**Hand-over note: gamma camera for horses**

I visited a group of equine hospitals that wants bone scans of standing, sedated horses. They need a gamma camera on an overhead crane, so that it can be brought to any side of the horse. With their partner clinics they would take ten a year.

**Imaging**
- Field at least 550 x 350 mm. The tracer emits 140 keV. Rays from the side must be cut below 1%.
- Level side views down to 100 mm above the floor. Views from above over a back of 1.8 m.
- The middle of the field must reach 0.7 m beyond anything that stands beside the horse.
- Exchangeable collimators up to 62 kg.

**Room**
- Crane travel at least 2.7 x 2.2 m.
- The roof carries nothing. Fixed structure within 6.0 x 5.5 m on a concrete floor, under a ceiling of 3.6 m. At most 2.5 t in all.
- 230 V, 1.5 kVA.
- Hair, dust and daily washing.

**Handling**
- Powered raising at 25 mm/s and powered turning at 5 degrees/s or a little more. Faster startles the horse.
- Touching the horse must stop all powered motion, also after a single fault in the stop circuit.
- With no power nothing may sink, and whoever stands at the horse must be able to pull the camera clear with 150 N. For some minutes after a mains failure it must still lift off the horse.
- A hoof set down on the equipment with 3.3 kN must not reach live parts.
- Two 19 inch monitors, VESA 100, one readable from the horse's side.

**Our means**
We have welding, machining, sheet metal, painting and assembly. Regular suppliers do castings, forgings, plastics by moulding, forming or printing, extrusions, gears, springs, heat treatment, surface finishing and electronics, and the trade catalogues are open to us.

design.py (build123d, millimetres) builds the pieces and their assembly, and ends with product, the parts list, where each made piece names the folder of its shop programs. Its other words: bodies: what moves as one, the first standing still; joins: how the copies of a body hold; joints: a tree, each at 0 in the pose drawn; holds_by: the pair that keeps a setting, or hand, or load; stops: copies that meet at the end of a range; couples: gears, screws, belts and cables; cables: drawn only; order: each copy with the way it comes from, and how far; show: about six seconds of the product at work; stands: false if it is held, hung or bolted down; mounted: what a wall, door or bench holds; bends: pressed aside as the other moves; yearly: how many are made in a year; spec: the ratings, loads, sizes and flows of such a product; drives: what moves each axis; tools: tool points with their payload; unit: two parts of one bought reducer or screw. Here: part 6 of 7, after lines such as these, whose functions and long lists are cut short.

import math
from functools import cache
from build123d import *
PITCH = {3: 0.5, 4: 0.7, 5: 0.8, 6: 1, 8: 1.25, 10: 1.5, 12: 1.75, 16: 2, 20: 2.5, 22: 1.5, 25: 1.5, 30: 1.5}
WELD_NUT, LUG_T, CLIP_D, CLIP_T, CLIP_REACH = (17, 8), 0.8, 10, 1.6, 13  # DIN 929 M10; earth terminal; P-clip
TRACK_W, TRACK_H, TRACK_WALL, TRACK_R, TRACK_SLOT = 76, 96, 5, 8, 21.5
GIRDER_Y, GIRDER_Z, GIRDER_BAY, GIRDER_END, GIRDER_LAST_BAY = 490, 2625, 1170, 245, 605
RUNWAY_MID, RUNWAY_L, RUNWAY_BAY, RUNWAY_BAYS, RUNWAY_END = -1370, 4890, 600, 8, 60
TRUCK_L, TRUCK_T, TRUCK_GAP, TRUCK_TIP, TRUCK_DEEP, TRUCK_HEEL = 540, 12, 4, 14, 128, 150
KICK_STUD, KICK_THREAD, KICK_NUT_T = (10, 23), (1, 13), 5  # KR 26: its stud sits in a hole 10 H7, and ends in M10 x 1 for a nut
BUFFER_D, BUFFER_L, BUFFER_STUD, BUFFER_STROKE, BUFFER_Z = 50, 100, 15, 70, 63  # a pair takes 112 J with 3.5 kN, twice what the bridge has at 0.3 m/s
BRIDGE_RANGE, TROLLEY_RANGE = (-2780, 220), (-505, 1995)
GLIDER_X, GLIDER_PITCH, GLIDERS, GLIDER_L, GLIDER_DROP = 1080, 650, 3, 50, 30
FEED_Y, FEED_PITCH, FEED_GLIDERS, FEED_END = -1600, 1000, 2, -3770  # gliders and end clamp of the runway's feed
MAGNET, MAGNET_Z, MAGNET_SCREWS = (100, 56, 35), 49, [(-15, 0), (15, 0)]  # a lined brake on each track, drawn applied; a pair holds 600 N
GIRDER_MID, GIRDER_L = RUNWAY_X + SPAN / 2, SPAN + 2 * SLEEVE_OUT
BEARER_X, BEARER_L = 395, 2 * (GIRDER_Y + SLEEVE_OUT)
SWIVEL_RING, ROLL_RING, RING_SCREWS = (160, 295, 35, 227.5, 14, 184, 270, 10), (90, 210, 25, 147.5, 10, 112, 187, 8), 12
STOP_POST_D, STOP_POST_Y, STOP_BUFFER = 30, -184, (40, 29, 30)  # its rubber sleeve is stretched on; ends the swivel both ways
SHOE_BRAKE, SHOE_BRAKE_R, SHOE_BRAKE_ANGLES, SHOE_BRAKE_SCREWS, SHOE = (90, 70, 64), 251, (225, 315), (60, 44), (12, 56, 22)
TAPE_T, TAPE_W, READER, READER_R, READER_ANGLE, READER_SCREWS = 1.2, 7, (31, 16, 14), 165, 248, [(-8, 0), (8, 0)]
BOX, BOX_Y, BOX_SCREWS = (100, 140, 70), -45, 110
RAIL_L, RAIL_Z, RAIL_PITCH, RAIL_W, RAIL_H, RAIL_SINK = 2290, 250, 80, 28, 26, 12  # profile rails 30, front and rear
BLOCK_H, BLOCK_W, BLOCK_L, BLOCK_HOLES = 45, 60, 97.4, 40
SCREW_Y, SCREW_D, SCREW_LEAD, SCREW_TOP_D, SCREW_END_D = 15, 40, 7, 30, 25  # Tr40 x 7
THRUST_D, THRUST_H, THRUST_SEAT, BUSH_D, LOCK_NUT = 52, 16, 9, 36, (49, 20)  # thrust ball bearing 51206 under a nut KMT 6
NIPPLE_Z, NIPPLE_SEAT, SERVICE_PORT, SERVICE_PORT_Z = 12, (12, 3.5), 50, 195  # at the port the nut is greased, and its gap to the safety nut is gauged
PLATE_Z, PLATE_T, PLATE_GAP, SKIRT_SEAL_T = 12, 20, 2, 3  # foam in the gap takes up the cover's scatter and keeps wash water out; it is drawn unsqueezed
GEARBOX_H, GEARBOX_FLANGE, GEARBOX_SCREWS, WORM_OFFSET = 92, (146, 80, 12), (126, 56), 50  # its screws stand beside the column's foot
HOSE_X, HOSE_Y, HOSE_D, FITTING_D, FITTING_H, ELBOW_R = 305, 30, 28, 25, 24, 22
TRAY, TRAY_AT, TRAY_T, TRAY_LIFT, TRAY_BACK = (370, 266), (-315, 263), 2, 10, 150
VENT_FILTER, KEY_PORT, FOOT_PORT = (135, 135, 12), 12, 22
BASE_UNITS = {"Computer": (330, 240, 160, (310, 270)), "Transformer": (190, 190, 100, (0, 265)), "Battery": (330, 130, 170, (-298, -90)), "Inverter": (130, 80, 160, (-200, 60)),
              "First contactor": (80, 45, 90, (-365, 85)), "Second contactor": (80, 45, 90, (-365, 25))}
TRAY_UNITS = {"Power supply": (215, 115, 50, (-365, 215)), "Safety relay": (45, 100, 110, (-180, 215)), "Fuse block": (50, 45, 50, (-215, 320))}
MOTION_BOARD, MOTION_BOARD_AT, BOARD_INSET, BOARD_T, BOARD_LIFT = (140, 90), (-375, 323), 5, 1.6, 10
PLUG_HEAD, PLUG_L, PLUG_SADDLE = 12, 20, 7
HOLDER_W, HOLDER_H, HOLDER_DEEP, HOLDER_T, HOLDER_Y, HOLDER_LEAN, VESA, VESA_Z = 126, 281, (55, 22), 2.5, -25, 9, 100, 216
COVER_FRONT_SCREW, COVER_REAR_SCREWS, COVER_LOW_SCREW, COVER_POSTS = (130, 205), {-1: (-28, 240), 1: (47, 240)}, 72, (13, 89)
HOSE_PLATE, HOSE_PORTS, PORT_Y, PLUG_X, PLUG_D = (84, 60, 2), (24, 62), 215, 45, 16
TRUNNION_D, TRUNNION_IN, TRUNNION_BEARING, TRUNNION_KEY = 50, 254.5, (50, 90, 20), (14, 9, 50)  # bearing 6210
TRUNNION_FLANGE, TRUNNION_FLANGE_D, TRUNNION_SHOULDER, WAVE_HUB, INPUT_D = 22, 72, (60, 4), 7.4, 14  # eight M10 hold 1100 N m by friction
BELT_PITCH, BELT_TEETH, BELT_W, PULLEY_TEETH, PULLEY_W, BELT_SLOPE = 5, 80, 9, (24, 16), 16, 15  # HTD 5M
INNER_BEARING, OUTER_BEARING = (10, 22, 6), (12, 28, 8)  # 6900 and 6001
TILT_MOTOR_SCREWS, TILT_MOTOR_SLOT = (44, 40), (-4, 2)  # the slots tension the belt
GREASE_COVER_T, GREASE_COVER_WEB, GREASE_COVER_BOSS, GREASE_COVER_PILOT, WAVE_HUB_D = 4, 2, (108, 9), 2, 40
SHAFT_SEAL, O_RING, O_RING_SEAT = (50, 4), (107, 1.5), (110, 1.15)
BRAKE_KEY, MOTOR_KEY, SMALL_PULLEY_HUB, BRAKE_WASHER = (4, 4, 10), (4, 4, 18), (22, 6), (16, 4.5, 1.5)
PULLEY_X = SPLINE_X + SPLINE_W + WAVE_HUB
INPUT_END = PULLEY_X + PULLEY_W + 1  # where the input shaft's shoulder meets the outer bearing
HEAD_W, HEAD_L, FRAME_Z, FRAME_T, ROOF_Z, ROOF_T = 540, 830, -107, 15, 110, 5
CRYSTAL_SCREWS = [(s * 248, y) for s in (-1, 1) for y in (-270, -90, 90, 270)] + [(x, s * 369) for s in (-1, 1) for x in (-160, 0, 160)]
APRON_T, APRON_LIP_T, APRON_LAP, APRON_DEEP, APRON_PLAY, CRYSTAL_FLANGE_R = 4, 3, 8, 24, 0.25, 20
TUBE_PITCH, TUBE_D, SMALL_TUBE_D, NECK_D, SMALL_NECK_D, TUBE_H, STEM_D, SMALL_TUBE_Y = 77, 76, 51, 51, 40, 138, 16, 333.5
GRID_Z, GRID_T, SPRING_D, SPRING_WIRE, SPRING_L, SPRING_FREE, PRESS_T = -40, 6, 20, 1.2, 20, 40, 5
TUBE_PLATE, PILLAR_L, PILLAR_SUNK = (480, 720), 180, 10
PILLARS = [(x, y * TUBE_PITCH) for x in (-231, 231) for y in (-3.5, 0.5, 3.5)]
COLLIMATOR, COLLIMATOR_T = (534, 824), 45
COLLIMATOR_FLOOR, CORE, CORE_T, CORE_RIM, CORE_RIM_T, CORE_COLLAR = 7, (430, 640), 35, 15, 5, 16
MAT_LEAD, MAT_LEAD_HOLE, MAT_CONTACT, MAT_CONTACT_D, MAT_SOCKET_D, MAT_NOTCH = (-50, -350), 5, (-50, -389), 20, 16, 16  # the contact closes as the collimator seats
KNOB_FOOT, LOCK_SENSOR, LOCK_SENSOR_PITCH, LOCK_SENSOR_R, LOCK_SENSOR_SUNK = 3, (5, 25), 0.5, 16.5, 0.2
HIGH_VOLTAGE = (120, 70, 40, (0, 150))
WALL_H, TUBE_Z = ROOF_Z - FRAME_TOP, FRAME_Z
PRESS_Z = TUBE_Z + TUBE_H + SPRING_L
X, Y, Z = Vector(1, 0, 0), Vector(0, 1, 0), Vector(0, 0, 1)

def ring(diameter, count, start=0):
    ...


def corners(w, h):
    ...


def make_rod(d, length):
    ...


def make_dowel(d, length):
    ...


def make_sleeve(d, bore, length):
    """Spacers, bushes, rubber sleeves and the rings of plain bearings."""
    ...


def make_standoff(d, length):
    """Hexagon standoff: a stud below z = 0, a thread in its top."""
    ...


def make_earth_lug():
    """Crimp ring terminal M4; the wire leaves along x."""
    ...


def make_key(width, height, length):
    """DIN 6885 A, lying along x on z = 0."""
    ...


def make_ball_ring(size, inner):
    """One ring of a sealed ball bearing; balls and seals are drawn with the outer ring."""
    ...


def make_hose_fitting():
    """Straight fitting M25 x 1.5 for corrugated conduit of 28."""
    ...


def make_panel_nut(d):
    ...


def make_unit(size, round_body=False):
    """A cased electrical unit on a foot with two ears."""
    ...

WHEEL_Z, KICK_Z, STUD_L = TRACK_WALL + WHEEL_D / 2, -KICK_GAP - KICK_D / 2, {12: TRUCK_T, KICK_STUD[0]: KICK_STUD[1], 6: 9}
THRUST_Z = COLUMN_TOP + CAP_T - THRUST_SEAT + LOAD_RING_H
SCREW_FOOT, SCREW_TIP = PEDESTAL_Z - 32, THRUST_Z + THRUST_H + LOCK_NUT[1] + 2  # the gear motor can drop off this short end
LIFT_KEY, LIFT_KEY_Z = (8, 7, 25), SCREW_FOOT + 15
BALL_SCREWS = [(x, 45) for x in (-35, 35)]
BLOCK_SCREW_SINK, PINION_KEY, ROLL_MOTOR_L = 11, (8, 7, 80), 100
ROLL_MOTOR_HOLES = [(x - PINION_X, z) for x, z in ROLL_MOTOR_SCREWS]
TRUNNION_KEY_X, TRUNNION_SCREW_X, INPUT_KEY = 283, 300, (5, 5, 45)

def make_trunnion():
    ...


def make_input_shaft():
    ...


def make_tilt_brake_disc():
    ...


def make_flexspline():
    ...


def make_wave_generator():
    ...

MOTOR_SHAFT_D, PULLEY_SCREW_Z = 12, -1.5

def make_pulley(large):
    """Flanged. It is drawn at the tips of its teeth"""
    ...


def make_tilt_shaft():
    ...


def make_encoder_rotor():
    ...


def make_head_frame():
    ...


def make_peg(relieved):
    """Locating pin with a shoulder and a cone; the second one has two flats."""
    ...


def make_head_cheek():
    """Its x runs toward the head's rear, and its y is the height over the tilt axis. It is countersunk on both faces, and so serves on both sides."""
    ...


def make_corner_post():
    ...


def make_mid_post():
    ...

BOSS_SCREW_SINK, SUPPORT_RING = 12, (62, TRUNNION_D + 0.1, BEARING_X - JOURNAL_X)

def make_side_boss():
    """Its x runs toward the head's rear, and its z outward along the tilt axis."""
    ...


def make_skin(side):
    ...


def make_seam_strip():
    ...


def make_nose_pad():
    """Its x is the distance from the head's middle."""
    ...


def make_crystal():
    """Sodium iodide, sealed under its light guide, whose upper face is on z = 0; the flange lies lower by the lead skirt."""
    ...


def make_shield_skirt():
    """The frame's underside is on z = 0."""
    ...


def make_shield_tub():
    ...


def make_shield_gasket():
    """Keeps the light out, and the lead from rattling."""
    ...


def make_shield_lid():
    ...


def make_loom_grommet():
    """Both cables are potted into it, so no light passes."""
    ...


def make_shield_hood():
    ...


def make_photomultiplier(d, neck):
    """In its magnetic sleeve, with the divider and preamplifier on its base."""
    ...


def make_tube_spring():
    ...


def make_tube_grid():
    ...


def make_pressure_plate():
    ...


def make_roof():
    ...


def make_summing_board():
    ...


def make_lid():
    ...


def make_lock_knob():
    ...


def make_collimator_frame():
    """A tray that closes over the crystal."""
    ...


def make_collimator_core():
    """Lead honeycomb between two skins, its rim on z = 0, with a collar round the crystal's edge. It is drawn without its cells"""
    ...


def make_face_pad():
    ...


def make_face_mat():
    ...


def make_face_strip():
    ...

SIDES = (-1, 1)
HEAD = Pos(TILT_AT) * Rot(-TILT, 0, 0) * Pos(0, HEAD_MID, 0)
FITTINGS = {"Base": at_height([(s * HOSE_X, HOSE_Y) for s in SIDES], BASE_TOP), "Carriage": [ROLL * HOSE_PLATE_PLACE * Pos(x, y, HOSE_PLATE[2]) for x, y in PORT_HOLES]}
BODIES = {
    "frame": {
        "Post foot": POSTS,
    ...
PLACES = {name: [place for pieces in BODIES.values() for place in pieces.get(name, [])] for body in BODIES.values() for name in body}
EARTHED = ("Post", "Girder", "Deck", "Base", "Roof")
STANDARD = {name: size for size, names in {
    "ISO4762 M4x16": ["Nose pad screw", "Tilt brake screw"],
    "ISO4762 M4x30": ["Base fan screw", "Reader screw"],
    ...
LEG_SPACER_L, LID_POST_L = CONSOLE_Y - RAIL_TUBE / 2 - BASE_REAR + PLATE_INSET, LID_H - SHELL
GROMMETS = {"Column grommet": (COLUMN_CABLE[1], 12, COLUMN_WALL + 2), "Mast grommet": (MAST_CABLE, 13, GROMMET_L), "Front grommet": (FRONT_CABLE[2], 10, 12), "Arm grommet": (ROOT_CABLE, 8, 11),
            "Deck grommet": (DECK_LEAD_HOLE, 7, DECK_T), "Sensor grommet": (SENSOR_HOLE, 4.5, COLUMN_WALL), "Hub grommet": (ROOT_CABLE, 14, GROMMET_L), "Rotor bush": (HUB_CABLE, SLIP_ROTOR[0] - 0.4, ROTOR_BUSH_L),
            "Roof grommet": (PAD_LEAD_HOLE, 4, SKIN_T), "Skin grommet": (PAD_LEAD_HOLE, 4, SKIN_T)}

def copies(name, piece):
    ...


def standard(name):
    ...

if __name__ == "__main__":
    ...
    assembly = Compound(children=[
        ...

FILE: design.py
        *copies("Input shaft", make_input_shaft()),  # Input shaft
        *copies("Input key", make_key(*INPUT_KEY)),  # Input key
        *copies("Wave generator", make_wave_generator()),  # Wave generator
        *copies("Large pulley", make_pulley(True)),  # Large pulley
        *copies("Brake key", make_key(*BRAKE_KEY)),  # Brake key
        *copies("Tilt brake disc", make_tilt_brake_disc()),  # Tilt brake disc
        *copies("Brake washer", make_sleeve(*BRAKE_WASHER)),  # Brake washer
        *standard("Brake hub screw"),  # Brake hub screw
        *copies("Pulley spacer", make_sleeve(17, INPUT_D + 0.1, INPUT_END - PULLEY_X - PULLEY_W)),  # Pulley spacer
        *copies("Inner bearing inner ring", make_ball_ring(INNER_BEARING, True)),  # Inner bearing inner ring
        *copies("Outer bearing inner ring", make_ball_ring(OUTER_BEARING, True)),  # Outer bearing inner ring
        *copies("Tilt gearmotor shaft", make_tilt_shaft()),  # Tilt gearmotor shaft
        *copies("Small pulley", make_pulley(False)),  # Small pulley
        *copies("Small pulley key", make_key(*MOTOR_KEY)),  # Small pulley key
        *standard("Small pulley screw"),  # Small pulley screw
        *copies("Trunnion", make_trunnion()),  # Trunnion
        *copies("Trunnion key", make_key(*TRUNNION_KEY)),  # Trunnion key
        *copies("Support ring", make_sleeve(*SUPPORT_RING)),  # Support ring
        *standard("Trunnion screw"),  # Trunnion screw
        *copies("Trunnion bearing inner ring", make_ball_ring(TRUNNION_BEARING, True)),  # Trunnion bearing inner ring
        *copies("Inner bearing outer ring", make_ball_ring(INNER_BEARING, False)),  # Inner bearing outer ring
        *copies("Flexspline", make_flexspline()),  # Flexspline
        *standard("Flexspline screw"),  # Flexspline screw
        *copies("Encoder rotor", make_encoder_rotor()),  # Encoder rotor
        *standard("Rotor screw"),  # Rotor screw
        *copies("Head frame", make_head_frame()),  # Head frame
        *standard("Cheek dowel"),  # Cheek dowel
        *copies("Head cheek", make_head_cheek()),  # Head cheek
        *standard("Head cheek screw"),  # Head cheek screw
        *copies("Corner post", make_corner_post()),  # Corner post
        *copies("Mid post", make_mid_post()),  # Mid post
        *standard("Head post screw"),  # Head post screw
        *copies("Peg", make_peg(relieved=False)),  # Peg
        *copies("Relieved peg", make_peg(relieved=True)),  # Relieved peg
        *copies("Mat socket", make_dowel(MAT_SOCKET_D - 0.1, FRAME_T)),  # Mat socket
        *copies("Side boss", make_side_boss()),  # Side boss
        *standard("Boss screw"),  # Boss screw
        *copies("Left skin", make_skin(-1)),  # Left skin
        *copies("Right skin", make_skin(1)),  # Right skin
        *standard("Skin screw"),  # Skin screw
        *copies("Seam strip", make_seam_strip()),  # Seam strip
        *standard("Strip screw"),  # Strip screw
        *copies("Nose pad", make_nose_pad()),  # Nose pad
        *standard("Nose pad screw"),  # Nose pad screw
        *copies("Shield skirt", make_shield_skirt()),  # Shield skirt
        *copies("Crystal", make_crystal()),  # Crystal
        *standard("Crystal screw"),  # Crystal screw
        *copies("Shield tub", make_shield_tub()),  # Shield tub
        *copies("Shield gasket", make_shield_gasket()),  # Shield gasket
        *copies("Shield lid", make_shield_lid()),  # Shield lid
        *copies("Photomultiplier", make_photomultiplier(TUBE_D, NECK_D)),  # Photomultiplier
        *copies("Small photomultiplier", make_photomultiplier(SMALL_TUBE_D, SMALL_NECK_D)),  # Small photomultiplier
        *copies("Tube spring", make_tube_spring()),  # Tube spring
        *standard("Pillar"),  # Pillar
        *copies("Lower spacer", make_sleeve(12, 6.4, GRID_Z - TUBE_Z)),  # Lower spacer
        *copies("Tube grid", make_tube_grid()),  # Tube grid
        *copies("Upper spacer", make_sleeve(12, 6.4, PRESS_Z - GRID_Z - GRID_T)),  # Upper spacer
        *copies("Pressure plate", make_pressure_plate()),  # Pressure plate
        *standard("Pillar nut"),  # Pillar nut
        *copies("Roof", make_roof()),  # Roof
        *standard("Roof screw"),  # Roof screw
        *copies("Loom grommet", make_loom_grommet()),  # Loom grommet
        *copies("Shield hood", make_shield_hood()),  # Shield hood
        *copies("Roof grommet", make_sleeve(*GROMMETS["Roof grommet"])),  # Roof grommet
        *copies("Lock sensor", make_rod(*LOCK_SENSOR)),  # Lock sensor
        *copies("Skin grommet", make_sleeve(*GROMMETS["Skin grommet"])),  # Skin grommet
        *copies("Roof earth lug", make_earth_lug()),  # Roof earth lug
        *standard("Roof earth screw"),  # Roof earth screw
        *copies("Summing board post", make_standoff(3, BOARD_LIFT)),  # Summing board post
        *copies("Summing board", make_summing_board()),  # Summing board
        *standard("Summing board screw"),  # Summing board screw
        *copies("High voltage module", make_unit(HIGH_VOLTAGE)),  # High voltage module
        *standard("Module screw"),  # Module screw
        *copies("Lid post", make_standoff(4, LID_POST_L)),  # Lid post
        *copies("Lid", make_lid()),  # Lid
        *standard("Lid screw"),  # Lid screw
        *copies("Lid fitting", make_hose_fitting()),  # Lid fitting
        *copies("Lid fitting nut", make_panel_nut(FITTING_D)),  # Lid fitting nut
        *copies("Collimator frame", make_collimator_frame()),  # Collimator frame
        *copies("Collimator core", make_collimator_core()),  # Collimator core
        *copies("Mat contact", make_dowel(MAT_CONTACT_D - 0.1, COLLIMATOR_T - COLLIMATOR_FLOOR)),  # Mat contact
        *copies("Face pad", make_face_pad()),  # Face pad
        *standard("Face screw"),  # Face screw
        *copies("Face mat", make_face_mat()),  # Face mat
        *copies("Face strip", make_face_strip()),  # Face strip
        *standard("Face strip screw"),  # Face strip screw
        *standard("Lock rod"),  # Lock rod
        *copies("Lock knob", make_lock_knob()),  # Lock knob
    ])


# ---------------------------------------------------------------- product
CREAM, BLUE, CREAM_PLASTIC = "#e9e4d4 paint", "#1d55a8 paint", "#e9e4d4 plastic"
STEEL, STRONG_STEEL, SHEET, ALLOY, ALLOY_SHEET, STAINLESS = "mild steel S235", "structural steel S355", "steel DC01", "aluminium 6061-T6", "aluminium 5052-H32", "stainless steel 304"


def made(material, finish, *names, folder=None):
    return {name: {"folder": folder or name.lower().replace(" ", "_"), "material": material, "finish": finish} for name in names}


def bought(what, material, finish, grams, *threads):
    return {"bought": what, "material": material, "finish": finish} | ({"grams": grams} if grams else {}) | ({"threads": sum(threads, [])} if threads else {})


def thread(d, start, end, points=((0, 0),), male=False, pitch=None):
    return [{"male": male, "d": d, "pitch": pitch or PITCH[d], "from": [x, y, start], "to": [x, y, end]} for x, y in points]


def standoff(d, length):
    return bought(f"hexagon standoff M{d} x {length}, male and female", "steel", "zinc steel", None, thread(d, 0, -d - 1, male=True), thread(d, length, length - min(10, length - 2)))


def panel_nut(d, pitch=1.5):
    return bought(f"panel nut M{d} x {pitch}", "PA6", "grey plastic", None, thread(d, 0, 5, pitch=pitch))


def pulley(large):
    screw = [{"male": False, "d": 4, "pitch": PITCH[4], "from": [0, SMALL_PULLEY_HUB[0] / 2, PULLEY_SCREW_Z], "to": [0, MOTOR_SHAFT_D / 2, PULLEY_SCREW_Z]}]
    return bought(f"timing pulley HTD 5M, {PULLEY_TEETH[not large]} teeth, for a belt of 9, with keyway", "aluminium", "aluminium", None, *[] if large else [screw])


def roller_ring(name, size, grams):
    what = "sealed crossed roller bearing {} x {} x {}, bolted".format(*size)
    return {f"{name} outer ring": bought(what, "steel", "steel", round(0.57 * grams)),
            f"{name} inner ring": bought(what, "steel", "steel", round(0.43 * grams), thread(size[7], 0, size[2], ring(size[5], RING_SCREWS)))}


def key(size):
    return bought("parallel key DIN 6885 A {} x {} x {}".format(*size), "steel", "steel", None)


def track(length, finish):
    return bought(f"enclosed crane track {TRACK_W} x {TRACK_H} of S355, {length} long", STRONG_STEEL, finish, None)


LIFT_UNIT = "trapezoidal lead screw Tr40 x 7 with bronze nut and safety nut"
LIFT_MOTOR = "worm gear motor 230 V 550 W, 7.5 to 1, with brake, encoder and limit switches"
ROLL_UNIT = "worm gear motor 24 V 150 W, 1000 to 1, 175 N m, self-locking, hollow shaft 30, with brake, driver and absolute encoder"
TILT_UNIT = "worm gear motor 24 V 100 W, 12.5 to 1, with brake and driver"
WAVE_UNIT = "strain wave gear set of size 40 with keyed hub, ratio 160, rated 294 N m"
WHEEL_UNIT, GUIDE_UNIT = "stud track roller 70 x 17 for 4 kN, steel tyre on a sealed ball bearing", "ball bearing roller 19 x 8 with stud M6"
KICK_UNIT = "needle cam follower KR 26, stud 10 x 23 with M10 x 1, sealed, 11 kN static"
FITTING = bought("conduit fitting M25 x 1.5 for corrugated hose 28", "PA6", "grey plastic", None, thread(FITTING_D, 0, -12, male=True))
FAN_UNIT = bought("fan 120 x 25, 24 V 3 W", "PBT-GF30", "black plastic", 160)

PIECES = {
    **made(STEEL, BLUE, "Post foot", "Post", "Post gusset", "Header", "Runway chord"),
    **made(STEEL, BLUE, "Bridge striker", folder="striker"), **made(STEEL, CREAM, "Trolley striker", folder="striker"),
    **made(STEEL, BLUE, "Post cap", "Header pad", "Lower hanger plate", "Upper hanger plate", folder="joint_plate"),
    **made(STRONG_STEEL, BLUE, "Runway upright", folder="upright"), **made(STRONG_STEEL, CREAM, "Girder upright", folder="upright"),
    **made(STRONG_STEEL, CREAM, "Stop post"), **made(STRONG_STEEL, "zinc steel", "Rear plate"),
    **{name: piece for part in ("plate", "sleeve", "flange") for axis, paint in (("Bridge", BLUE), ("Trolley", CREAM))
       for name, piece in made(STEEL, paint, f"{axis} truck {part}", folder=f"truck_{part}").items()},
    **made(STEEL, BLUE, "Bridge brake angle", folder="brake_angle"), **made(STEEL, CREAM, "Trolley brake angle", folder="brake_angle"),
    **made(STEEL, "zinc steel", "Runway stop block", "Girder stop block", folder="stop_block"),
    **made(STEEL, CREAM, "Girder chord", "Sign", "Deck", "Front rib", "Rear rib", "Box stand", "Column", "Cable duct", "Column cap", "Column foot", "Base plate", "Pedestal leg", "Pedestal top",
           "Mast socket", "Mast", "Mast collar", "Console rail", "Console leg", "Ball plate", "Shelf", "Key tray", "Platform", "Monitor holder",
           "Front plate", "Carriage cheek", "Beam", "Beam end", "Hub", "Head frame", "Head cheek", "Mid post", "Holder foot", "Holder cap", "Tread plate", "Tread post"),
    **made(STEEL, "#3a342c paint", "Front pad", "Rear pad"),
    **made(STEEL, "zinc steel", "Truck tie", "Swivel spacer", "Spigot"),
    **made("steel C45", "blackened steel", "Nut housing", "Tongue"),
    **made("alloy steel 42CrMo4", "blackened steel", "Roll wheel", "Roll pinion"),
    **made("alloy steel 42CrMo4", "steel", "Trunnion", "Input shaft"),
    **made(SHEET, CREAM, "Grille", "Hub lid", "Corner cover"),
    **made(SHEET, "#303030 paint", "Hose plate"),
    **made("galvanised steel DX51D", "zinc steel", "Tray"),
    **made(STAINLESS, "stainless steel", "Hoop", "Handle", "Cheek shim"),
    **made("aluminium A356", CREAM, "Left arm", "Right arm"),
    **made(ALLOY, CREAM, "Left liner", "Right liner", "Side boss", "Port cover", "Collimator frame", "Face strip"),
    **made(ALLOY, "aluminium", "Cartridge", "Grease cover", "Bearing cover", "Tip cap", "Lock knob", "Corner post"),
    **made(ALLOY, "black anodised aluminium", "Pressure plate"),
    **made(ALLOY_SHEET, CREAM, "Left skin", "Right skin", "Seam strip", "Roof", "Base cover", "Left base end", "Right base end"),
    **made("ABS", CREAM_PLASTIC, "Left cover", "Right cover", "Lid", "Grille frame"),
    **made("ABS", "#2e2620 plastic", "Face pad"),
    **made("PA12", CREAM_PLASTIC, "Gear guard", "Pinion cap", "Cradle"),
    **made("acetal (POM)", "black plastic", "Tube grid"),
    **made("stainless steel 304", "stainless steel", "Tube spring"),
    **made("FR4", "green", "Motion board", "Summing board"),
    **{name: {"bought": size} for name, size in STANDARD.items()},
    "Left runway": track(RUNWAY_L, BLUE), "Right runway": track(RUNWAY_L, BLUE),
    "Near girder": track(GIRDER_L, CREAM), "Far girder": track(GIRDER_L, CREAM), "Bearer": track(BEARER_L, CREAM),
    **{f"{axis} buffer": bought(f"cellular polyurethane crane buffer {BUFFER_D} x {BUFFER_L} with stud M10, for 56 J in a stroke of {BUFFER_STROKE}", "rubber", "black rubber", 110, thread(10, 0, -BUFFER_STUD, male=True))
       for axis in ("Runway", "Girder")},
    **{name: bought("cable glider for enclosed track, with saddle", "PA6", "grey plastic", 180) for name in ("Glider", "Feed glider")},
    "Feed clamp": bought("end clamp for enclosed track, with saddle", "PA6", "grey plastic", 150),
    "Terminal box": bought("terminal box 120 x 56 x 44 with three glands", "PC", "#d8d8d2 plastic", 220),
    **{f"{where} earth lug": bought("earth ring lug for M4 and a wire of 2.5 mm2", "copper, tinned", "tin", 1) for where in EARTHED},
    **{f"{where} clip": bought("cushioned steel cable clip for 11 mm and a screw M5", "steel", "zinc steel", 6) for where in ("Post", "Deck")},
    **{name: bought("cable grommet {} x {} x {}".format(*size), "rubber", "black rubber", None) for name, size in GROMMETS.items()},
    **{name: piece for axis in ("Bridge", "Trolley") for name, piece in {
        f"{axis} wheel stud": bought(WHEEL_UNIT, "steel", "steel", 90, thread(12, 0, -STUD_L[12], male=True)),
        f"{axis} wheel": bought(WHEEL_UNIT, "steel", "steel", 450),
        f"{axis} guide stud": bought(GUIDE_UNIT, "steel", "steel", 9, thread(6, 0, -STUD_L[6], male=True)),
        f"{axis} guide roller": bought(GUIDE_UNIT, "steel", "steel", 11),
        f"{axis} kick stud": bought(KICK_UNIT, "steel", "steel", 35, thread(KICK_STUD[0], KICK_THREAD[1] - KICK_STUD[1], -KICK_STUD[1], male=True, pitch=KICK_THREAD[0])),
        f"{axis} kick roller": bought(KICK_UNIT, "steel", "steel", 25),
        f"{axis} weld nut": bought("hexagon weld nut DIN 929 M10, unplated", "mild steel", BLUE if axis == "Bridge" else CREAM, None, thread(10, 0, WELD_NUT[1])),
        f"{axis} brake": bought("track brake 100 x 56 x 35 with a friction lining and a floating electromagnet of 1200 N, applied by 24 V 12 W, lifted by its spring", "steel", "zinc steel", 1150, thread(6, 0, 12, MAGNET_SCREWS))}.items()},
    "Isolator": bought("mains isolator 230 V 16 A in a box, with fuse and network socket", "PC", "#d8d8d2 plastic", 450),
    "Stop buffer": bought("rubber sleeve {} x {} x {}".format(*STOP_BUFFER), "rubber", "black rubber", None),
    "Swivel brake": bought("solenoid block brake with a lined shoe for a drum of 295, 2 kN, applied by 24 V 25 W, lifted by its spring", "steel", "zinc steel", 3000, thread(8, 0, -16, corners(*SHOE_BRAKE_SCREWS))),
    "Swivel reader": bought("absolute magnetic read head, 24 V, RS-485", "aluminium", "black anodised aluminium", 20, thread(4, 0, -11, READER_SCREWS)),
    "Swivel tape": bought("self-adhesive magnetic tape 7 x 1.2, absolute code", "rubber", "black rubber", 30),
    "Slot seal": bought("self-adhesive rubber lip strip 19 x 8", "rubber EPDM", "black rubber", None) | {"flexible": True},
    **roller_ring("Swivel", SWIVEL_RING, 11800), **roller_ring("Roll", ROLL_RING, 4900),
    "Junction box": bought("junction box 140 x 100 x 70 with two glands and terminals", "PC", "#d8d8d2 plastic", 380, thread(5, 0, 10, [(0, s * BOX_SCREWS / 2) for s in SIDES])),
    "Screw bush": bought("sintered bronze bush 30 x 36 x 15", "bronze", "bronze", None),
    "Load ring": bought("ring load cell 60 x 32 x 20 for 20 kN, two bridges", "stainless steel", "stainless steel", 280),
    "Grease nipple": bought("flush grease nipple DIN 3405, M6", "steel", "zinc steel", None, thread(6, 0, -6, male=True)),
    "Service plug": bought(f"blanking plug for a hole of {SERVICE_PORT}", "rubber", "black rubber", None),
    **{f"Thrust {part} washer": bought("thrust ball bearing 51206", "steel", "steel", grams) for part, grams in (("housing", 85), ("shaft", 50))},
    "Rail": bought(f"profile rail 30, {RAIL_L} long, with two sealed blocks", "steel", "blackened steel", 10250),
    "Rail block": bought(f"profile rail 30, {RAIL_L} long, with two sealed blocks", "steel", "steel", 880, thread(8, BLOCK_H, BLOCK_H - 12, corners(BLOCK_HOLES, BLOCK_HOLES))),
    "Lift screw": bought(LIFT_UNIT, "steel", "steel", 20000, thread(SCREW_TOP_D, SCREW_TIP, THRUST_Z + THRUST_H - 1, male=True)),
    "Lift nut": bought(LIFT_UNIT, "bronze", "bronze", 1100), "Safety nut": bought(LIFT_UNIT, "bronze", "bronze", 370),
    "Lock nut": bought("precision lock nut KMT 6, M30 x 1.5, with locking pins", "steel", "steel", 160, thread(SCREW_TOP_D, 0, LOCK_NUT[1])),
    "Lift key": key(LIFT_KEY), "Pinion key": key(PINION_KEY), "Input key": key(INPUT_KEY), "Trunnion key": key(TRUNNION_KEY), "Brake key": key(BRAKE_KEY), "Small pulley key": key(MOTOR_KEY),
    "Lift gearmotor": bought(LIFT_MOTOR, "aluminium", "#5c6f80 paint", 14000, thread(8, 0, -GEARBOX_FLANGE[2], corners(*GEARBOX_SCREWS))),
    "Lift gearmotor sleeve": bought(LIFT_MOTOR, "steel", "steel", 1000),
    "Computer": bought("acquisition computer 230 V 250 W", "steel", "#505458 paint", 8000),
    "Transformer": bought("toroidal isolating transformer 230 V 1.5 kVA with fuse and earth stud", "steel", "black plastic", 13000),
    "Battery": bought("uninterruptible supply 230 V 1.5 kVA with sealed lead battery", "steel", "#303030 paint", 13000),
    "Inverter": bought("frequency inverter 230 V 750 W with brake output and safe torque off", "PC", "#404850 plastic", 1200),
    **{f"{which} contactor": bought("safety contactor with mirror contact, 40 A at 24 V, coil 24 V", "PA6", "grey plastic", 500) for which in ("First", "Second")},
    "Vent filter": bought("louvred vent with filter mat 135 x 135, splash-proof", "ABS", CREAM_PLASTIC, 90),
    "Skirt seal": bought(f"self-adhesive EPDM foam strip {PLATE_T} x {SKIRT_SEAL_T}", "foam", "black rubber", 30),
    "Cover plug": bought(f"blanking plug for a hole of {KEY_PORT}", "rubber", CREAM_PLASTIC, None),
    "Key plug": bought(f"blanking plug for a hole of {FOOT_PORT}", "rubber", "black rubber", None),
    "Power supply": bought("enclosed power supply 24 V 600 W", "aluminium", "aluminium", 1300),
    "Safety relay": bought("programmable two-channel safety controller 24 V, with inputs for mats and a load cell, contacts 6 A", "PA6", "#e0b820 plastic", 350),
    "Fuse block": bought("terminal block with four fuses, 250 V", "PA6", "grey plastic", 120),
    "High voltage module": bought("high voltage module 24 V to 1 kV, 20 W", "aluminium", "aluminium", 400),
    "Tray post": standoff(4, TRAY_LIFT), "Summing board post": standoff(3, BOARD_LIFT), "Lid post": standoff(4, LID_POST_L),
    "Front cover post": standoff(5, COVER_POSTS[0]), "Rear cover post": standoff(5, COVER_POSTS[1]),
    "Base fan": FAN_UNIT, "Carriage fan": FAN_UNIT,
    "Rocker switch": bought("lit rocker switch 30 x 22, two poles, 250 V 16 A, for a panel of 5", "PC", "#18b83c plastic", 16),
    **{f"{where} fitting": FITTING for where in ("Cap", "Base", "Carriage", "Lid")},
    "Side fitting": FITTING | {"bought": "swivelling conduit elbow M25 x 1.5 for corrugated hose 28"},
    "Hose guide": bought("conduit clamp with a retaining rib for corrugated hose 28, for two screws M5", "PA6", CREAM_PLASTIC, 8),
    **{f"{where} fitting nut": panel_nut(FITTING_D) for where in ("Base", "Carriage", "Side", "Lid")},
    "Stop button": bought("one-piece mushroom stop switch for a 22 mm hole, latching, 2 NC, 24 V", "PA6", "#c81e14 plastic", 45, thread(22, 0, -14, male=True)),
    "Stop button nut": panel_nut(22),
    "Rail plug": bought("handrail saddle connector 33.7 on 42.4, M8", "steel", CREAM, None, thread(8, PLUG_HEAD - PLUG_SADDLE, -PLUG_L)),
    "Leg plug": bought("handrail saddle connector 33.7 on 33.7, M8", "steel", CREAM, None, thread(8, PLUG_HEAD - PLUG_SADDLE, -PLUG_L)),
    "Leg spacer": bought("spacer sleeve 16 x 8.4 x 17", "steel", "zinc steel", None),
    "Trackball": bought("panel trackball, USB, with a key that frees the track and swivel brakes", "ABS", "#5a1c1c plastic", 300, thread(4, 0, 9, BALL_SCREWS)),
    "Keyboard": bought("washable keyboard, USB", "ABS", "#dcd8cc plastic", 700),
    "Thumb screw": bought("star knob 32 with stud M6 x 16", "PA6", "grey plastic", 14, thread(6, 0, 16, male=True)),
    "Monitor": bought("splash-proof 19 inch monitor 230 V 25 W, VESA 100, with sealed plugs", "ABS", "#c9c6bd plastic", 3600, thread(4, 0, -10, corners(VESA, VESA))),
    "Screen": bought("splash-proof 19 inch monitor 230 V 25 W, VESA 100, with sealed plugs", "glass", "#e6eefc plastic", 1400),
    "Roll gearmotor": bought(ROLL_UNIT, "aluminium", "#5c6f80 paint", 5200, thread(8, 0, -16, ROLL_MOTOR_HOLES)),
    "Roll gearmotor shaft": bought(ROLL_UNIT, "steel", "steel", 1000),
    **{f"Pinion bearing {part}": bought("drawn cup needle bearing HK 3516, sealed", "steel", "steel", grams) for part, grams in (("cup", 22), ("needles", 14))},
    "Pinion washer": bought("shaft end washer 40 x 11 x 4", "steel", "zinc steel", None),
    **{name: bought("capsule slip ring 30 x 52 with flange, 2 ways of 10 A and 4 for signals", "aluminium", "black anodised aluminium", grams) for name, grams in (("Slip ring", 80), ("Slip ring rotor", 30))},
    "Pendant plug": bought("round panel socket M16 with plug, 12 poles", "brass", "nickel", 60, thread(PLUG_D, 0, -12, male=True, pitch=1)),
    "Pendant plug nut": panel_nut(PLUG_D, 1),
    "Pendant": bought("hand pendant with six hold-to-run keys and a stop button, 24 V", "ABS", "#e4e4de plastic", 150),
    "Pendant stop": bought("hand pendant with six hold-to-run keys and a stop button, 24 V", "ABS", "#c81e14 plastic", 5),
    **{f"Trunnion bearing {part} ring": bought("sealed ball bearing 6210", "steel", "steel", grams) for part, grams in (("outer", 310), ("inner", 150))},
    **{f"{where} bearing {part} ring": {"bought": f"BEARING {number}"} for where, number in (("Inner", 6900), ("Outer", 6001)) for part in ("outer", "inner")},
    "Circlip": bought("bore circlip DIN 472 90 x 3, groove 93.5 x 3.15", "spring steel", "blackened spring steel", 35),
    "Pulley spacer": bought("shim ring 14 x 17 x 1", "steel", "steel", None), "Brake washer": bought("shaft end washer 16 x 4.5 x 1.5", "steel", "zinc steel", None),
    **{name: bought("spring-applied brake 84 x 17, 5 N m, released by 24 V 12 W", "steel", "zinc steel", grams) for name, grams in (("Tilt brake", 520), ("Tilt brake disc", 60))},
    "Support ring": bought("spacer ring 50 x 62 x 6, ground", "steel", "steel", None),
    "Circular spline": bought(WAVE_UNIT, "steel", "steel", 850), "Flexspline": bought(WAVE_UNIT, "steel", "steel", 340), "Wave generator": bought(WAVE_UNIT, "steel", "steel", 510),
    "Kick nut": {"bought": f"ISO4035 M{KICK_STUD[0]}x{KICK_THREAD[0]}"},
    "Range sensor": bought("laser distance sensor 0.1 to 8 m on a stand, class 1, 24 V, RS-485", "aluminium", "black anodised aluminium", 190),
    "Shaft seal": bought("rotary shaft seal {} x {} x {}, single lip, NBR on a steel ring".format(WAVE_HUB_D, *SHAFT_SEAL), "rubber NBR", "black rubber", 5),
    "Spline O-ring": {"bought": "ORING {}x{}".format(*O_RING)},
    "Tilt gearmotor": bought(TILT_UNIT, "aluminium", "#5c6f80 paint", 2100, thread(5, 0, 12, corners(*TILT_MOTOR_SCREWS))),
    "Tilt gearmotor shaft": bought(TILT_UNIT, "steel", "steel", 200),
    "Large pulley": pulley(True), "Small pulley": pulley(False),
    "Belt": bought(f"timing belt HTD {BELT_PITCH * BELT_TEETH}-5M-9", "rubber", "black rubber", 15),
    **{f"Encoder {part}": bought("absolute ring encoder 17 bit, 24 V", "aluminium", "black anodised aluminium", grams) for part, grams in (("stator", 260), ("rotor", 90))},
    "Nose pad": bought("contact sensing pad 250 x 200 x 12, 24 V", "PC", "#dcdcd4 plastic", 450),
    "Face mat": bought("pressure-sensitive collision mat 718 x 434 x 8, four wires, trips at 25 N, passes gamma rays", "rubber", "#2e2620 plastic", 1600),
    "Mat contact": bought("spring contact block 20 x 38, four pins", "PA6", "black plastic", 15), "Mat socket": bought("contact target 16 x 15, four pads", "PA6", "black plastic", 6),
    "Peg": bought("locating pin 16 x 36 with cone and shoulder, shank 10, hardened", "steel", "steel", None),
    "Relieved peg": bought("relieved locating pin 16 x 36 with cone and shoulder, shank 10, hardened", "steel", "steel", None),
    "Crystal": bought("sealed NaI(Tl) crystal 650 x 440 x 9.5 with light guide", "glass", "aluminium", 30000, thread(6, 0, -PILLAR_SUNK - 1, PILLARS)),
    "Shield tub": bought("cast lead shield frame, 8 thick", "lead", "#60646c paint", 42200), "Shield lid": bought("lead plate, 8 thick", "lead", "#60646c paint", 33400),
    "Shield skirt": bought(f"cast lead shield skirt, stepped, {APRON_T} thick, with {len(CRYSTAL_SCREWS)} steel bushes cast in", "lead", "#60646c paint", 6200),
    "Lock sensor": bought("inductive proximity sensor M5 x 0.5, 25 long, flush, 0.8 mm on all metals, 24 V", "stainless steel", "stainless steel", 4,
                          thread(LOCK_SENSOR[0], 0, -LOCK_SENSOR[1], male=True, pitch=LOCK_SENSOR_PITCH)),
    "Shield hood": bought("lead channel 42 x 32 x 8, 90 long", "lead", "#60646c paint", 730),
    "Loom grommet": bought("two-hole cable grommet 25 x 13, potted with black silicone", "rubber", "black rubber", None),
    "Shield gasket": bought("self-adhesive foam gasket strip 8 x 3", "foam", "black rubber", 12),
    "Photomultiplier": bought("photomultiplier 76 in a magnetic sleeve, with divider and preamplifier, current output", "glass", "#787c80 paint", 260),
    "Small photomultiplier": bought("photomultiplier 51 in a magnetic sleeve, with divider and preamplifier, current output", "glass", "#787c80 paint", 170),
    "Lower spacer": bought("spacer sleeve 12 x 6.4 x 67", "aluminium", "aluminium", None), "Upper spacer": bought("spacer sleeve 12 x 6.4 x 85", "aluminium", "aluminium", None),
    "Collimator core": bought("lead collimator core 35 thick, low energy, high resolution, 610 x 400 field", "lead", "#60646c paint", 30500),
}


def ids(*names):
    return [f"{name}-{k + 1}" for name in names for k in range(len(PLACES[name]))]


def ids_on(body, *names):
    """The copies that one body carries."""
    carriers = lambda name: [other for other, pieces in BODIES.items() for _ in pieces.get(name, [])]
    return [copy for name in names for copy, carrier in zip(ids(name), carriers(name)) if carrier == body]


def share(name, k, parts):
    """The copies that belong to the k-th of so many like assemblies."""
    count = len(PLACES[name]) // parts
    return ids(name)[k * count:(k + 1) * count]


def joined(kind, name, *hosts):
    """Each copy is joined to its host; the hosts share the copies evenly."""
    return [[copy, host, kind] for k, host in enumerate(ids(*hosts)) for copy in share(name, k, len(ids(*hosts)))]


def xyz(vector):
    return [round(v, 4) + 0 for v in vector]


def put(what, way=None, travel=0):
    return [{"put": ids(what) if isinstance(what, str) else what} | ({"from": xyz(Vector(way).normalized()), "travel": travel} if way else {})]


def fit(what, travel=None, sign=1, local=Z):
    """Steps for copies that come along an axis of their own; a screw needs its length."""
    ways = {}
    for copy in ids(what) if isinstance(what, str) else what:
        name, number = copy.rsplit("-", 1)
        way = Plane(PLACES[name][int(number) - 1])
        ways.setdefault(tuple(xyz((way.from_local_coords(local) - way.origin) * sign)), []).append(copy)
    travel = travel or 5 + int(STANDARD[name].split()[1].lstrip("M").split("x")[-1])
    return [{"put": same, "from": list(way), "travel": travel} for way, same in ways.items()]


def fasten(*names):
    return [step for name in names for step in fit(name)]


def together(first, second, travel):
    """Units of two parts."""
    return [step | {"put": step["put"] + [copy.replace(copy.rsplit("-", 1)[0], second) for copy in step["put"]]} for step in fit(first, travel)]


def group(name, steps, way=None, travel=0):
    return [{"group": name, "steps": steps}] + put([f"@{name}"], way, travel)

def post_steps(k):
    steps = put(share("Post foot", k, 4)) + put(share("Post", k, 4), Z, 20) + put(share("Post gusset", k, 4), Z, 20) + put(share("Post cap", k, 4), Z, 20)
    return group(f"post {k + 1}", steps, Z, 60)


def truss_steps(name, rail, k):
    return put(rail) + put(share(f"{name} upright", k, 2), Z, 20) + put(share(f"{name} chord", k, 2), Z, 20)


def stop_steps(name, *picks):
    steps = []
    for k in picks:
        own, along = lambda part: [f"{name} {part}-{k + 1}"], Y if name == "Runway" else X
        steps += group(f"{name.lower()} stop {k + 1}", put(own("stop block")) + fit(own("buffer"), 20), along * SIDES[k % 2], 600) + fit(own("stop bolt")) + fit(own("stop nut"))
    return steps


BRAKE_TRUCKS = {"Bridge": {0: 0, 2: 1}, "Trolley": {1: 1}}  # a truck, and the brake that it carries


def truck_steps(axis, k, way):
    own = lambda part: share(f"{axis} {part}", k, 4)
    brake = BRAKE_TRUCKS[axis].get(k)
    steps = put(own("truck plate")) + fit(own("truck sleeve"), 80) + fit(own("truck flange"), 20) + fit(own("striker"), 20) + fit(own("weld nut"), 10)
    if brake is not None:
        steps += put(share(f"{axis} brake angle", brake, 2), Z, 20) + brake_steps(axis, brake)
    steps += together(own("wheel stud"), f"{axis} wheel", 15) + together(own("guide stud"), f"{axis} guide roller", 15)
    steps += together(own("kick stud"), f"{axis} kick roller", 25) + fit(ids_on(axis.lower(), "Kick nut")[2 * k:2 * k + 2], 15)
    return group(f"{axis.lower()} truck {k + 1}", steps, way, 230) + fit(own("clamp screw"))


def brake_steps(axis, k):
    return put(share(f"{axis} brake", k, 2), Z, 60) + fit(share(f"{axis} brake screw", k, 2))


def earth_steps(where, number=1):
    return fit([f"{where} earth lug-{number}"], 10) + fit([f"{where} earth screw-{number}"])


def grille_steps(body):
    return fit(ids_on(body, "Grille"), 10) + fit(ids_on(body, "Grille frame"), 10) + fit(ids_on(body, "Grille screw")) + fit(ids_on(body, "Grille nut"), 10)


def sensor_steps(body):
    return fit(ids_on(body, "Range sensor"), 10) + fit(ids_on(body, "Unit screw"))


def clip_steps(where):
    return fit(f"{where} clip", 10) + fit(f"{where} clip screw")


def arm_steps(k):
    side, out, own = ("Left", "Right")[k], X * SIDES[k], lambda name: share(name, k, 2)
    steps = put(own("Cartridge")) + put(own("Trunnion bearing outer ring") + own("Trunnion bearing inner ring"), out, 70) + put(own("Circlip"), out, 50)
    steps += put(own("Trunnion"), out, 145) + put(own("Support ring"), -out, 70) + fit(own("Trunnion key"), 15) + put(f"{side} liner", -out, 80) + fit(own("Cartridge screw"))
    casting = group(f"{side.lower()} casting", put(f"{side} arm") + put(own("Handle"), out, 10) + fit(own("Handle screw")) + put(own("Arm grommet"), Y, 20), out, 110) + fit(own("Liner screw"))
    if k:
        steps += put("Encoder rotor", out, 35) + fit("Rotor screw") + put("Encoder stator", out, 35) + fit("Encoder screw") + casting + put("Port cover", out, 10) + fit("Port screw")
        return group("right arm", steps, out, 75) + fit(own("Root screw"))
    steps += put("Flexspline", out, 35) + fit("Flexspline screw") + put(["Spline O-ring-1"], out, 25) + put("Circular spline", out, 25) + put(ids("Inner bearing outer ring", "Inner bearing inner ring"), out, 50)
    steps += group("input", put("Input shaft") + fit("Input key", 10) + put("Wave generator", out, 75), out, 60)
    steps += group("grease cover", put("Grease cover") + put(["Shaft seal-1", "Spline O-ring-2"], -out, 15), out, 55) + fit("Spline screw")
    steps += put("Large pulley", out, 45) + put("Pulley spacer", out, 25) + put(ids("Outer bearing outer ring", "Outer bearing inner ring"), out, 25)
    steps += put(ids("Tilt gearmotor", "Tilt gearmotor shaft"), out, 30) + fit("Tilt gearmotor screw") + fit("Small pulley key", 5) + put("Small pulley", out, 30) + fit("Small pulley screw")
    steps += [{"put": ids("Belt"), "in_place": "wound"}]  # it is slipped over the pulleys with the motor slid in
    steps += put("Bearing cover", out, 45) + fit("Bearing cover screw") + fit("Brake key", 5) + put(ids("Tilt brake", "Tilt brake disc"), out, 20) + fit("Tilt brake screw") + fit("Brake washer", 10) + fit("Brake hub screw")
    return group("left drive", steps, out, 70) + fit("Liner root screw") + casting + fit(own("Root screw")) + put("Tip cap", out, 25) + fasten("Tip cap screw", "Drain screw")


UP_HEAD = Plane(HEAD).z_dir
COLUMN_STEPS = (
    group("column weldment", put("Column") + put("Cable duct", Z, 2300) + fit("Front pad", 20) + fit("Rear pad", 20) + put("Column cap", Z, 20) + put("Column foot", -Z, 20))
    + put("Screw bush", Z, 30)
    + group("lift screw", put(ids("Lift screw", "Lift nut", "Safety nut")) + put("Nut housing", Z, 800) + fit("Nut screw") + fit("Grease nipple", 10) + fit("Lift key", 10), -Z, 2440)
    + put("Load ring", Z, 65) + put(ids("Thrust housing washer", "Thrust shaft washer"), Z, 45) + put("Lock nut", Z, 25)
    + fit("Cap fitting", 15) + fit("Column grommet", 12) + fit("Sensor grommet", 12) + fit("Service plug", 12)
    + put(ids("Swivel outer ring", "Swivel inner ring"), Z, 25) + fit("Swivel screw") + put("Swivel tape", Z, 15) + put("Swivel spacer", Z, 10)
    + fit("Rail", 20) + fit("Rail screw") + [step for k in (1, 0, 3, 2) for step in put([f"Rail block-{k + 1}"], -Z, 1800)] + put("Slot seal", Y, 15))
BASE_STEPS = (
    group("base cover", group("cover weldment", put("Base cover") + put("Left base end", -X, 20) + put("Right base end", X, 20)) + earth_steps("Base", 2)
          + put("Rocker switch", Z, 25) + put("Hoop", Z, 10) + fit("Hoop screw") + fit("Base fitting", 15) + fit("Base fitting nut", 15) + fit("Vent filter", 10), -Z, 260)
    + group("base", group("base weldment", put("Base plate") + put("Mast socket", Z, 20))
            + group("lift drive", group("pedestal", put("Pedestal top") + put("Pedestal leg", -Z, 20)) + put(ids("Lift gearmotor", "Lift gearmotor sleeve"), -Z, 180) + fit("Lift gearmotor screw"), Z, 220) + fit("Pedestal screw")
            + put(ids(*BASE_UNITS), Z, 220) + fit(ids_on("column", "Unit screw")) + earth_steps("Base") + put("Tray post", Z, 10)
            + group("tray", put("Tray") + fit("Clinch nut", 5) + put("Motion board post", -Z, 15) + put("Motion board", Z, 20) + fit("Motion board screw")
                    + put("Base fan", Z, 130) + fit("Base fan screw") + put(ids(*TRAY_UNITS), Z, 30) + fit("Tray unit screw"), Z, 30) + fit("Tray screw")
            + [step for k in (0, 1) for step in group(f"tread {k + 1}", put(share("Tread plate", k, 2)) + put(share("Tread post", k, 2), -Z, 20), Z, 230)] + fit("Tread post screw") + put("Skirt seal", -Z, 25), -Z, 250)
    + fasten("Foot screw", "Skirt screw", "Tread screw") + fit("Key plug", 15))
CARRIAGE_STEPS = (
    group("carriage frame", put("Front plate") + put("Carriage cheek", Y, 20) + fit("Front cheek screw") + fit("Front grommet", 20) + put(ids("Pinion bearing cup", "Pinion bearing needles"), -Y, 25), -Y, 300)
    + fit("Front block screw") + put("Cheek shim", Y, 10) + put("Rear plate", Y, 20) + fasten("Rear block screw", "Cheek screw") + put("Tongue", Y, 120) + fasten("Tongue head screw", "Tongue screw")
    + put(ids("Slip ring", "Slip ring rotor"), -Y, 10) + fit("Slip ring screw") + put(ids("Roll outer ring", "Roll inner ring"), -Y, 80) + fit("Roll ring screw")
    + put("Roll pinion", -Y, 170) + fit("Pinion key", 5) + put(ids("Roll gearmotor", "Roll gearmotor shaft"), Y, 105) + fit("Roll gearmotor screw") + fit("Pinion washer", 10) + fit("Pinion screw")
    + put("Roll wheel", -Y, 55) + put(ids("Gear guard", "Pinion cap"), -Y, 75) + fit("Guard screw") + fit("Front cover post", 10) + fit("Rear cover post", 10)
    + group("left cover", put("Left cover") + grille_steps("carriage") + fit("Carriage fan", 10) + fit("Carriage fan screw") + fit("Carriage fan nut", 10)
            + fit("Hose plate", 10) + fit("Carriage fitting", 15) + fit("Carriage fitting nut", 15) + fit("Side fitting", 15) + fit("Side fitting nut", 15), -X, 230)
    + group("right cover", put("Right cover") + fit("Pendant plug", 15) + fit("Pendant plug nut", 15) + fit("Cradle", 10) + fit("Cradle screw") + fit("Cradle nut", 10), X, 230)
    + fit("Cover screw") + fit(ids("Pendant", "Pendant stop"), 80, local=Y))
HEAD_STEPS = (
    put("Head frame") + put("Cheek dowel", UP_HEAD, 15) + put(ids("Head cheek", "Corner post", "Mid post"), UP_HEAD, 20) + fasten("Head cheek screw", "Head post screw")
    + put(ids("Peg", "Relieved peg", "Mat socket"), -UP_HEAD, 20) + fit("Side boss", 15) + fit("Boss screw")
    + put("Shield skirt", -UP_HEAD, 65) + put("Crystal", -UP_HEAD, 40) + fit("Crystal screw") + put("Shield tub", UP_HEAD, 210) + put("Pillar", UP_HEAD, 40) + put("Lower spacer", UP_HEAD, 190)
    + put(ids("Photomultiplier", "Small photomultiplier"), UP_HEAD, 190) + put("Tube grid", UP_HEAD, 125) + put(ids("Upper spacer", "Tube spring"), UP_HEAD, 120) + put("Pressure plate", UP_HEAD, 35) + fit("Pillar nut")
    + put("Left skin", -X, 270) + put("Right skin", X, 270) + fit("Skin screw") + fit("Skin grommet", 10) + fit("Seam strip", 10) + fit("Strip screw") + fit("Nose pad", 10) + fit("Nose pad screw")
    + group("roof", put("Roof") + put("Lock sensor", -UP_HEAD, 10) + put("Shield lid", -UP_HEAD, 10) + put("Shield gasket", -UP_HEAD, 5) + put(ids("Loom grommet", "Roof grommet"), UP_HEAD, 15) + put("Shield hood", UP_HEAD, 10), UP_HEAD, 20)
    + fit("Roof screw") + earth_steps("Roof")
    + put(ids("Summing board post", "Lid post", "High voltage module"), UP_HEAD, 10) + put("Summing board", UP_HEAD, 10) + fasten("Summing board screw", "Module screw")
    + group("lid", put("Lid") + fit("Lid fitting", 15) + fit("Lid fitting nut", 15), UP_HEAD, 115) + fit("Lid screw"))
COLLIMATOR_STEPS = (
    group("collimator", put("Collimator frame") + put("Collimator core", UP_HEAD, 75) + put("Mat contact", UP_HEAD, 45) + put("Face pad", -UP_HEAD, 30) + fit("Face screw")
          + put(ids("Face mat", "Face strip"), -UP_HEAD, 10) + fit("Face strip screw"), -UP_HEAD, 45)
    + [step for k in range(4) for step in group(f"lock {k + 1}", put(share("Lock knob", k, 4)) + put(share("Lock rod", k, 4), -UP_HEAD, 30), UP_HEAD, 250)])
FORK_STEPS = (
    group("beam", group("beam weldment", put("Beam") + put("Hub", Y, 140) + put(["Beam end-1"], -X, 20) + put(["Beam end-2"], X, 20)) + fit("Hub grommet", 12, -1) + fit("Rotor bush", 15), -Y, 35)
    + fit("Hub screw") + put("Hub lid", -Y, 10) + fit("Hub lid screw") + fit("Root dowel", 15)
    + arm_steps(0) + group("head", HEAD_STEPS + COLLIMATOR_STEPS, X, 65) + arm_steps(1) + fit("Trunnion screw") + put(["Corner cover-1"], Y - X, 30) + put(["Corner cover-2"], Y + X, 30) + fit("Corner screw")
    + fit("Hose guide", 10) + fit("Hose guide screw"))
CONSOLE_STEPS = (
    [step for k in (0, 1) for step in group(f"mast {k + 1}", put(share("Mast", k, 2)) + put(share("Mast collar", k, 2), Z, 80) + put(share("Mast grommet", k, 2), Y, 10), Z, 240)] + fit("Mast screw", 45) + fit("Cover plug", 10)
    + group("console rail", put("Console rail") + put(ids("Shelf", "Key tray", "Ball plate"), Z, 10) + fit("Rail plug", 25), Y, 20) + fit("Rail plug screw", 60)
    + put("Leg spacer", Y, 20) + group("console leg", put("Console leg") + fit("Leg plug", 25), -Z, 8) + fit("Leg screw", 65) + fit("Leg plug screw", 55)
    + put("Trackball", Z, 10) + fit("Trackball screw") + put("Keyboard", Z, 20) + fit("Stop button", 45) + fit("Stop button nut", 45)
    + [step for k in (0, 1) for step in group(f"monitor {k + 1}", put(share("Platform", k, 2)) + put(share("Spigot", k, 2), -Z, 10) + fit(share("Platform screw", k, 2))
                                              + group(f"holder {k + 1}", put(share("Holder foot", k, 2)) + put(share("Monitor holder", k, 2), Z, 20) + put(share("Holder cap", k, 2), Z, 20), Z, 20) + fit(share("Holder foot screw", k, 2))
                                              + fit(share("Monitor", k, 2) + share("Screen", k, 2), 20, -1) + fit(share("Monitor screw", k, 2)), Z, 100)] + fit("Thumb screw", 15))
TROLLEY_STEPS = (
    group("trolley frame", put("Deck") + put("Bearer", -Z, 20) + put(ids("Front rib", "Rear rib", "Stop post"), -Z, 20) + put(["Trolley brake angle-1"], Z, 20))
    + put("Stop buffer", -Z, 35) + put("Swivel reader", -Z, 20) + fasten("Reader screw", "Deck bolt") + fit("Deck grommet", 25)
    + brake_steps("Trolley", 0) + sensor_steps("trolley") + earth_steps("Deck") + clip_steps("Deck") + [step for k in range(4) for step in truck_steps("Trolley", k, Y * SIDES[k % 2])])
BRIDGE_STEPS = (
    group("near girder", truss_steps("Girder", "Near girder", 0) + put("Sign", -Y, 20))
    + fit("Terminal box", 10) + fit("Terminal box screw") + earth_steps("Girder") + stop_steps("Girder", 0) + truck_steps("Bridge", 0, -X)
    + put(["Truck tie-1"], -X, 20) + fit(["Tie screw-1"])
    + group("far side", group("far girder", truss_steps("Girder", "Far girder", 1)) + stop_steps("Girder", 2) + truck_steps("Bridge", 1, -X), X, 20) + fit(["Tie screw-2"])
    + group("scanner", group("trolley", TROLLEY_STEPS) + group("column", COLUMN_STEPS + BASE_STEPS + CARRIAGE_STEPS + FORK_STEPS + CONSOLE_STEPS, -Z, 50) + fit("Deck screw", 250)
            + group("stand", put("Box stand") + put("Junction box", Z, 10) + fit("Box screw"), Z, 200) + fit("Stand screw", 200)
            + [{"put": [copy], "path": [xyz(Plane(place).x_dir * 20), xyz(-Z * 350)]} for copy, place in zip(ids("Swivel brake"), PLACES["Swivel brake"])] + fit("Swivel brake screw"), X, 4400)
    + [step for k in range(GLIDERS) for step in put([f"Glider-{k + 1}"], X, 3000)] + stop_steps("Girder", 1, 3)
    + truck_steps("Bridge", 2, X) + truck_steps("Bridge", 3, X) + put(["Truck tie-2"], X, 20) + fit(["Tie screw-3", "Tie screw-4"]))
# On site the bridge goes up first, the feet are shimmed until the base clears the floor, and the scanner is then raised to the trolley; here the bridge comes with the scanner on it
ORDER = (
    [step for k in range(4) for step in post_steps(k)] + fasten("Anchor", "Anchor nut") + fit("Isolator", 10) + fit("Isolator screw") + earth_steps("Post") + clip_steps("Post")
    + [step for k in (0, 1) for step in group(f"header {k + 1}", put(share("Header", k, 2)) + put(share("Header pad", k, 2), -Z, 20), Z, 30)] + fasten("Header bolt", "Header nut")
    + put("Upper hanger plate", Z, 20) + [step for k, name in enumerate(("Left runway", "Right runway")) for step in group(name.lower(), truss_steps("Runway", name, k), -Z, 50)]
    + put("Lower hanger plate", X, 130) + fasten("Hanger rod", "Upper hanger nut", "Lower hanger nut") + stop_steps("Runway", 1, 3)
    + group("bridge", BRIDGE_STEPS, -Y, 4800) + sensor_steps("bridge")
    + [step for k in range(FEED_GLIDERS) for step in put([f"Feed glider-{k + 1}"], -Y, 2500)] + put("Feed clamp", -Y, 130) + stop_steps("Runway", 0, 2))

# Arc welds. Lead is bonded over its whole face with toughened epoxy, at less than 0.05 MPa; the handrail fittings and lock rods are bonded too, and seals, tape and mat are self-adhesive.
JOINS = (
    joined("weld", "Post", "Post foot") + joined("weld", "Post gusset", "Post") + joined("weld", "Post gusset", "Post foot") + joined("weld", "Post cap", "Post") + joined("weld", "Header pad", "Header")
    + joined("weld", "Runway upright", "Left runway", "Right runway") + joined("weld", "Runway upright", "Runway chord")
    + joined("weld", "Girder upright", "Near girder", "Far girder") + joined("weld", "Girder upright", "Girder chord") + joined("weld", "Sign", "Near girder")
    + [[angle, host, "weld"] for angle, host in zip(ids("Bridge brake angle", "Trolley brake angle"), ("Bridge truck sleeve-1", "Bridge truck sleeve-3", "Bearer-1", "Trolley truck sleeve-2"))]
    + joined("weld", "Bridge striker", "Bridge truck plate") + joined("weld", "Trolley striker", "Trolley truck plate")
    + [join for axis in ("Bridge", "Trolley") for part in ("sleeve", "flange") for join in joined("weld", f"{axis} truck {part}", f"{axis} truck plate")]
    + joined("weld", "Bridge weld nut", "Bridge truck sleeve") + joined("weld", "Trolley weld nut", "Trolley truck sleeve")
    + [join for host, names in {"Deck": ("Bearer", "Front rib", "Rear rib", "Stop post"), "Column": ("Cable duct", "Front pad", "Rear pad", "Column cap", "Column foot"),
                                "Base cover": ("Left base end", "Right base end"), "Base plate": ("Mast socket",), "Pedestal top": ("Pedestal leg",), "Mast": ("Mast collar",), "Console rail": ("Shelf", "Key tray", "Ball plate"),
                                "Holder foot": ("Monitor holder",), "Monitor holder": ("Holder cap",), "Tread plate": ("Tread post",), "Beam": ("Hub", "Beam end")}.items() for name in names for join in joined("weld", name, host)]
    + joined("press", "Screw bush", "Column cap") + joined("press", "Root dowel", "Beam end") + joined("press", "Stop buffer", "Stop post") + joined("press", "Cover plug", "Left base end", "Right base end")
    + joined("press", "Key plug", "Base plate")
    + [join for name in ("Peg", "Relieved peg", "Cheek dowel") for join in joined("press", name, "Head frame")]
    + joined("press", "Clinch nut", "Tray") + joined("press", "Motion board post", "Tray") + joined("press", "Service plug", "Column") + joined("press", "Pinion bearing cup", "Front plate")
    + joined("press", "Shaft seal", "Grease cover") + joined("press", "Rotor bush", "Hub") + joined("press", "Rotor bush", "Slip ring rotor") + joined("glue", "Swivel tape", "Swivel outer ring")
    + [join for name, hosts in {"Deck": ["Deck"], "Column": ["Column"], "Sensor": ["Column cap", "Column"], "Mast": ["Mast"], "Front": ["Front plate"], "Hub": ["Hub"], "Arm": ["Left arm", "Right arm"],
                                "Loom": ["Roof"], "Roof": ["Roof"], "Skin": ["Left skin", "Right skin"]}.items()
       for join in joined("press", f"{name} grommet", *hosts)]
    + joined("glue", "Slot seal", "Column") + joined("glue", "Shield gasket", "Shield lid") + joined("clamp", "Feed clamp", "Right runway")
    + [join for host, names in {"Head frame": ("Shield tub", "Shield skirt", "Mat socket"), "Roof": ("Shield lid", "Shield hood"), "Collimator frame": ("Collimator core", "Mat contact"), "Face pad": ("Face mat",),
                                "Base cover": ("Vent filter",), "Base plate": ("Skirt seal",)}.items() for name in names for join in joined("glue", name, host)]
    + joined("glue", "Rail plug", "Console rail") + joined("glue", "Leg plug", "Console leg") + joined("glue", "Lock rod", "Lock knob")
    + joined("snap", "Rocker switch", "Base cover") + joined("snap", "Circlip", "Cartridge") + joined("rests", "Keyboard", "Key tray") + joined("rests", "Pendant", "Cradle"))


def joint(name, kind, parent, child, at, axis, span=None):
    return {"name": name, "type": kind, "on": parent, "moves": child, "at": xyz(at), "axis": xyz(axis)} | ({"range": [round(v, 2) for v in span]} if span else {})


BUNCH = [TRUCK_L / 2 + BUFFER_STROKE + GLIDER_L / 2 + k * (GLIDER_L + 2) for k in range(GLIDERS)]
GLIDER_RATIOS = [(TROLLEY_RANGE[1] + BEARER_X + BUNCH[k] - GLIDER_X - k * GLIDER_PITCH) / TROLLEY_RANGE[1] for k in range(GLIDERS)]
FEED_RATIOS = [(BRIDGE_RANGE[0] - GIRDER_Y - BUNCH[k] - FEED_Y + k * FEED_PITCH) / BRIDGE_RANGE[0] for k in range(FEED_GLIDERS)]
FESTOONS = [(f"glider {k + 1}", f"Glider-{k + 1}", "bridge", "trolley", X, ratio, TROLLEY_RANGE, PLACES["Glider"][k]) for k, ratio in enumerate(GLIDER_RATIOS)]
FESTOONS += [(f"feed glider {k + 1}", f"Feed glider-{k + 1}", "frame", "bridge", Y, ratio, BRIDGE_RANGE, PLACES["Feed glider"][k]) for k, ratio in enumerate(FEED_RATIOS)]


def cable(d, finish, *runs):
    """Each run is a body and the points on it; the cable passes smoothly through them all."""
    points = [(body, Vector(point)) for body, *rest in runs for point in rest]
    legs = [(b - a).normalized() for (_, a), (_, b) in zip(points, points[1:])]
    spans = [(b - a).length for (_, a), (_, b) in zip(points, points[1:])]
    ways = [legs[0], *[(a * p + b * q).normalized() for a, b, p, q in zip(legs, legs[1:], spans, spans[1:])], legs[-1]]
    return {"d": d, "finish": finish, "through": [[body, [round(v, 1) for v in point], xyz(way)] for (body, point), way in zip(points, ways)]}


def at(place, *points):
    return [(place * Pos(point)).position for point in points]


def along(place, *distances, beside=(0, 0)):
    return at(place, *[(*beside, distance) for distance in distances])


def festoon(name, sag, step, body=None):
    """From the last saddle to the first, with a loop after each."""
    saddles = [place.position - Z * (GLIDER_DROP + 22) for place in PLACES[name]]
    return [(body or f"{name.lower()} {k + 1}", saddle + step * 0.04, saddle - step * 0.04, saddle - step * 0.45 - Z * sag) for k, saddle in reversed(list(enumerate(saddles)))]


def through_clips(name):
    return [point for clip in PLACES[name] for point in at(clip, (-CLIP_REACH, 0, CLIP_D / 2 + 2.4))]


def earth_wire(body, where, *way, lug=0):
    return cable(3, "#9ab818 plastic", (body, *at(PLACES[f"{where} earth lug"][lug], (18, 0, 2.5), (26, 0, 4)), *way))


HOSE_TIES = [("column", Vector(95, 260, 674)), ("column", Vector(61, 260, 901)), ("carriage", Vector(6, 260, 1235))]


def hose_way(k, start=FITTING_H - 14):
    """From a fitting on the base, in loops that give the lift its stroke, to one under the carriage."""
    loop = [[(-255, 40, 368), (-205, 115, 385), (-255, 220, 358), (-305, 320, 355), (-230, 385, 355), (-155, 320, 355), (-100, 235, 360), (-20, 205, 385), (60, 215, 440), (95, 250, 560)],
            [(280, 35, 362), (170, 70, 405), (70, 160, 385), (-80, 165, 392), (-215, 215, 392), (-285, 300, 385), (-215, 365, 385), (-120, 320, 385), (-10, 285, 356), (85, 260, 385), (140, 260, 500)]][k]
    top = max(FITTINGS["Carriage"], key=lambda place: place.position.X * SIDES[k])
    tied = [(body, point + X * SIDES[k] * (HOSE_D + 1) / 2) for body, point in HOSE_TIES]
    return [("column", *along(FITTINGS["Base"][k], start, FITTING_H + 16), *loop), *tied, ("carriage", top.position + Vector(0, 62, -170), *along(top, FITTING_H + 16, start))]


def hose_tie(body, point):
    loop = [point + Vector(x + math.copysign(HOSE_D / 2, x), y) for x, y in ring(HOSE_D + 5, 8, 22.5)]
    return cable(3, PALE, (body, *loop, loop[0]))
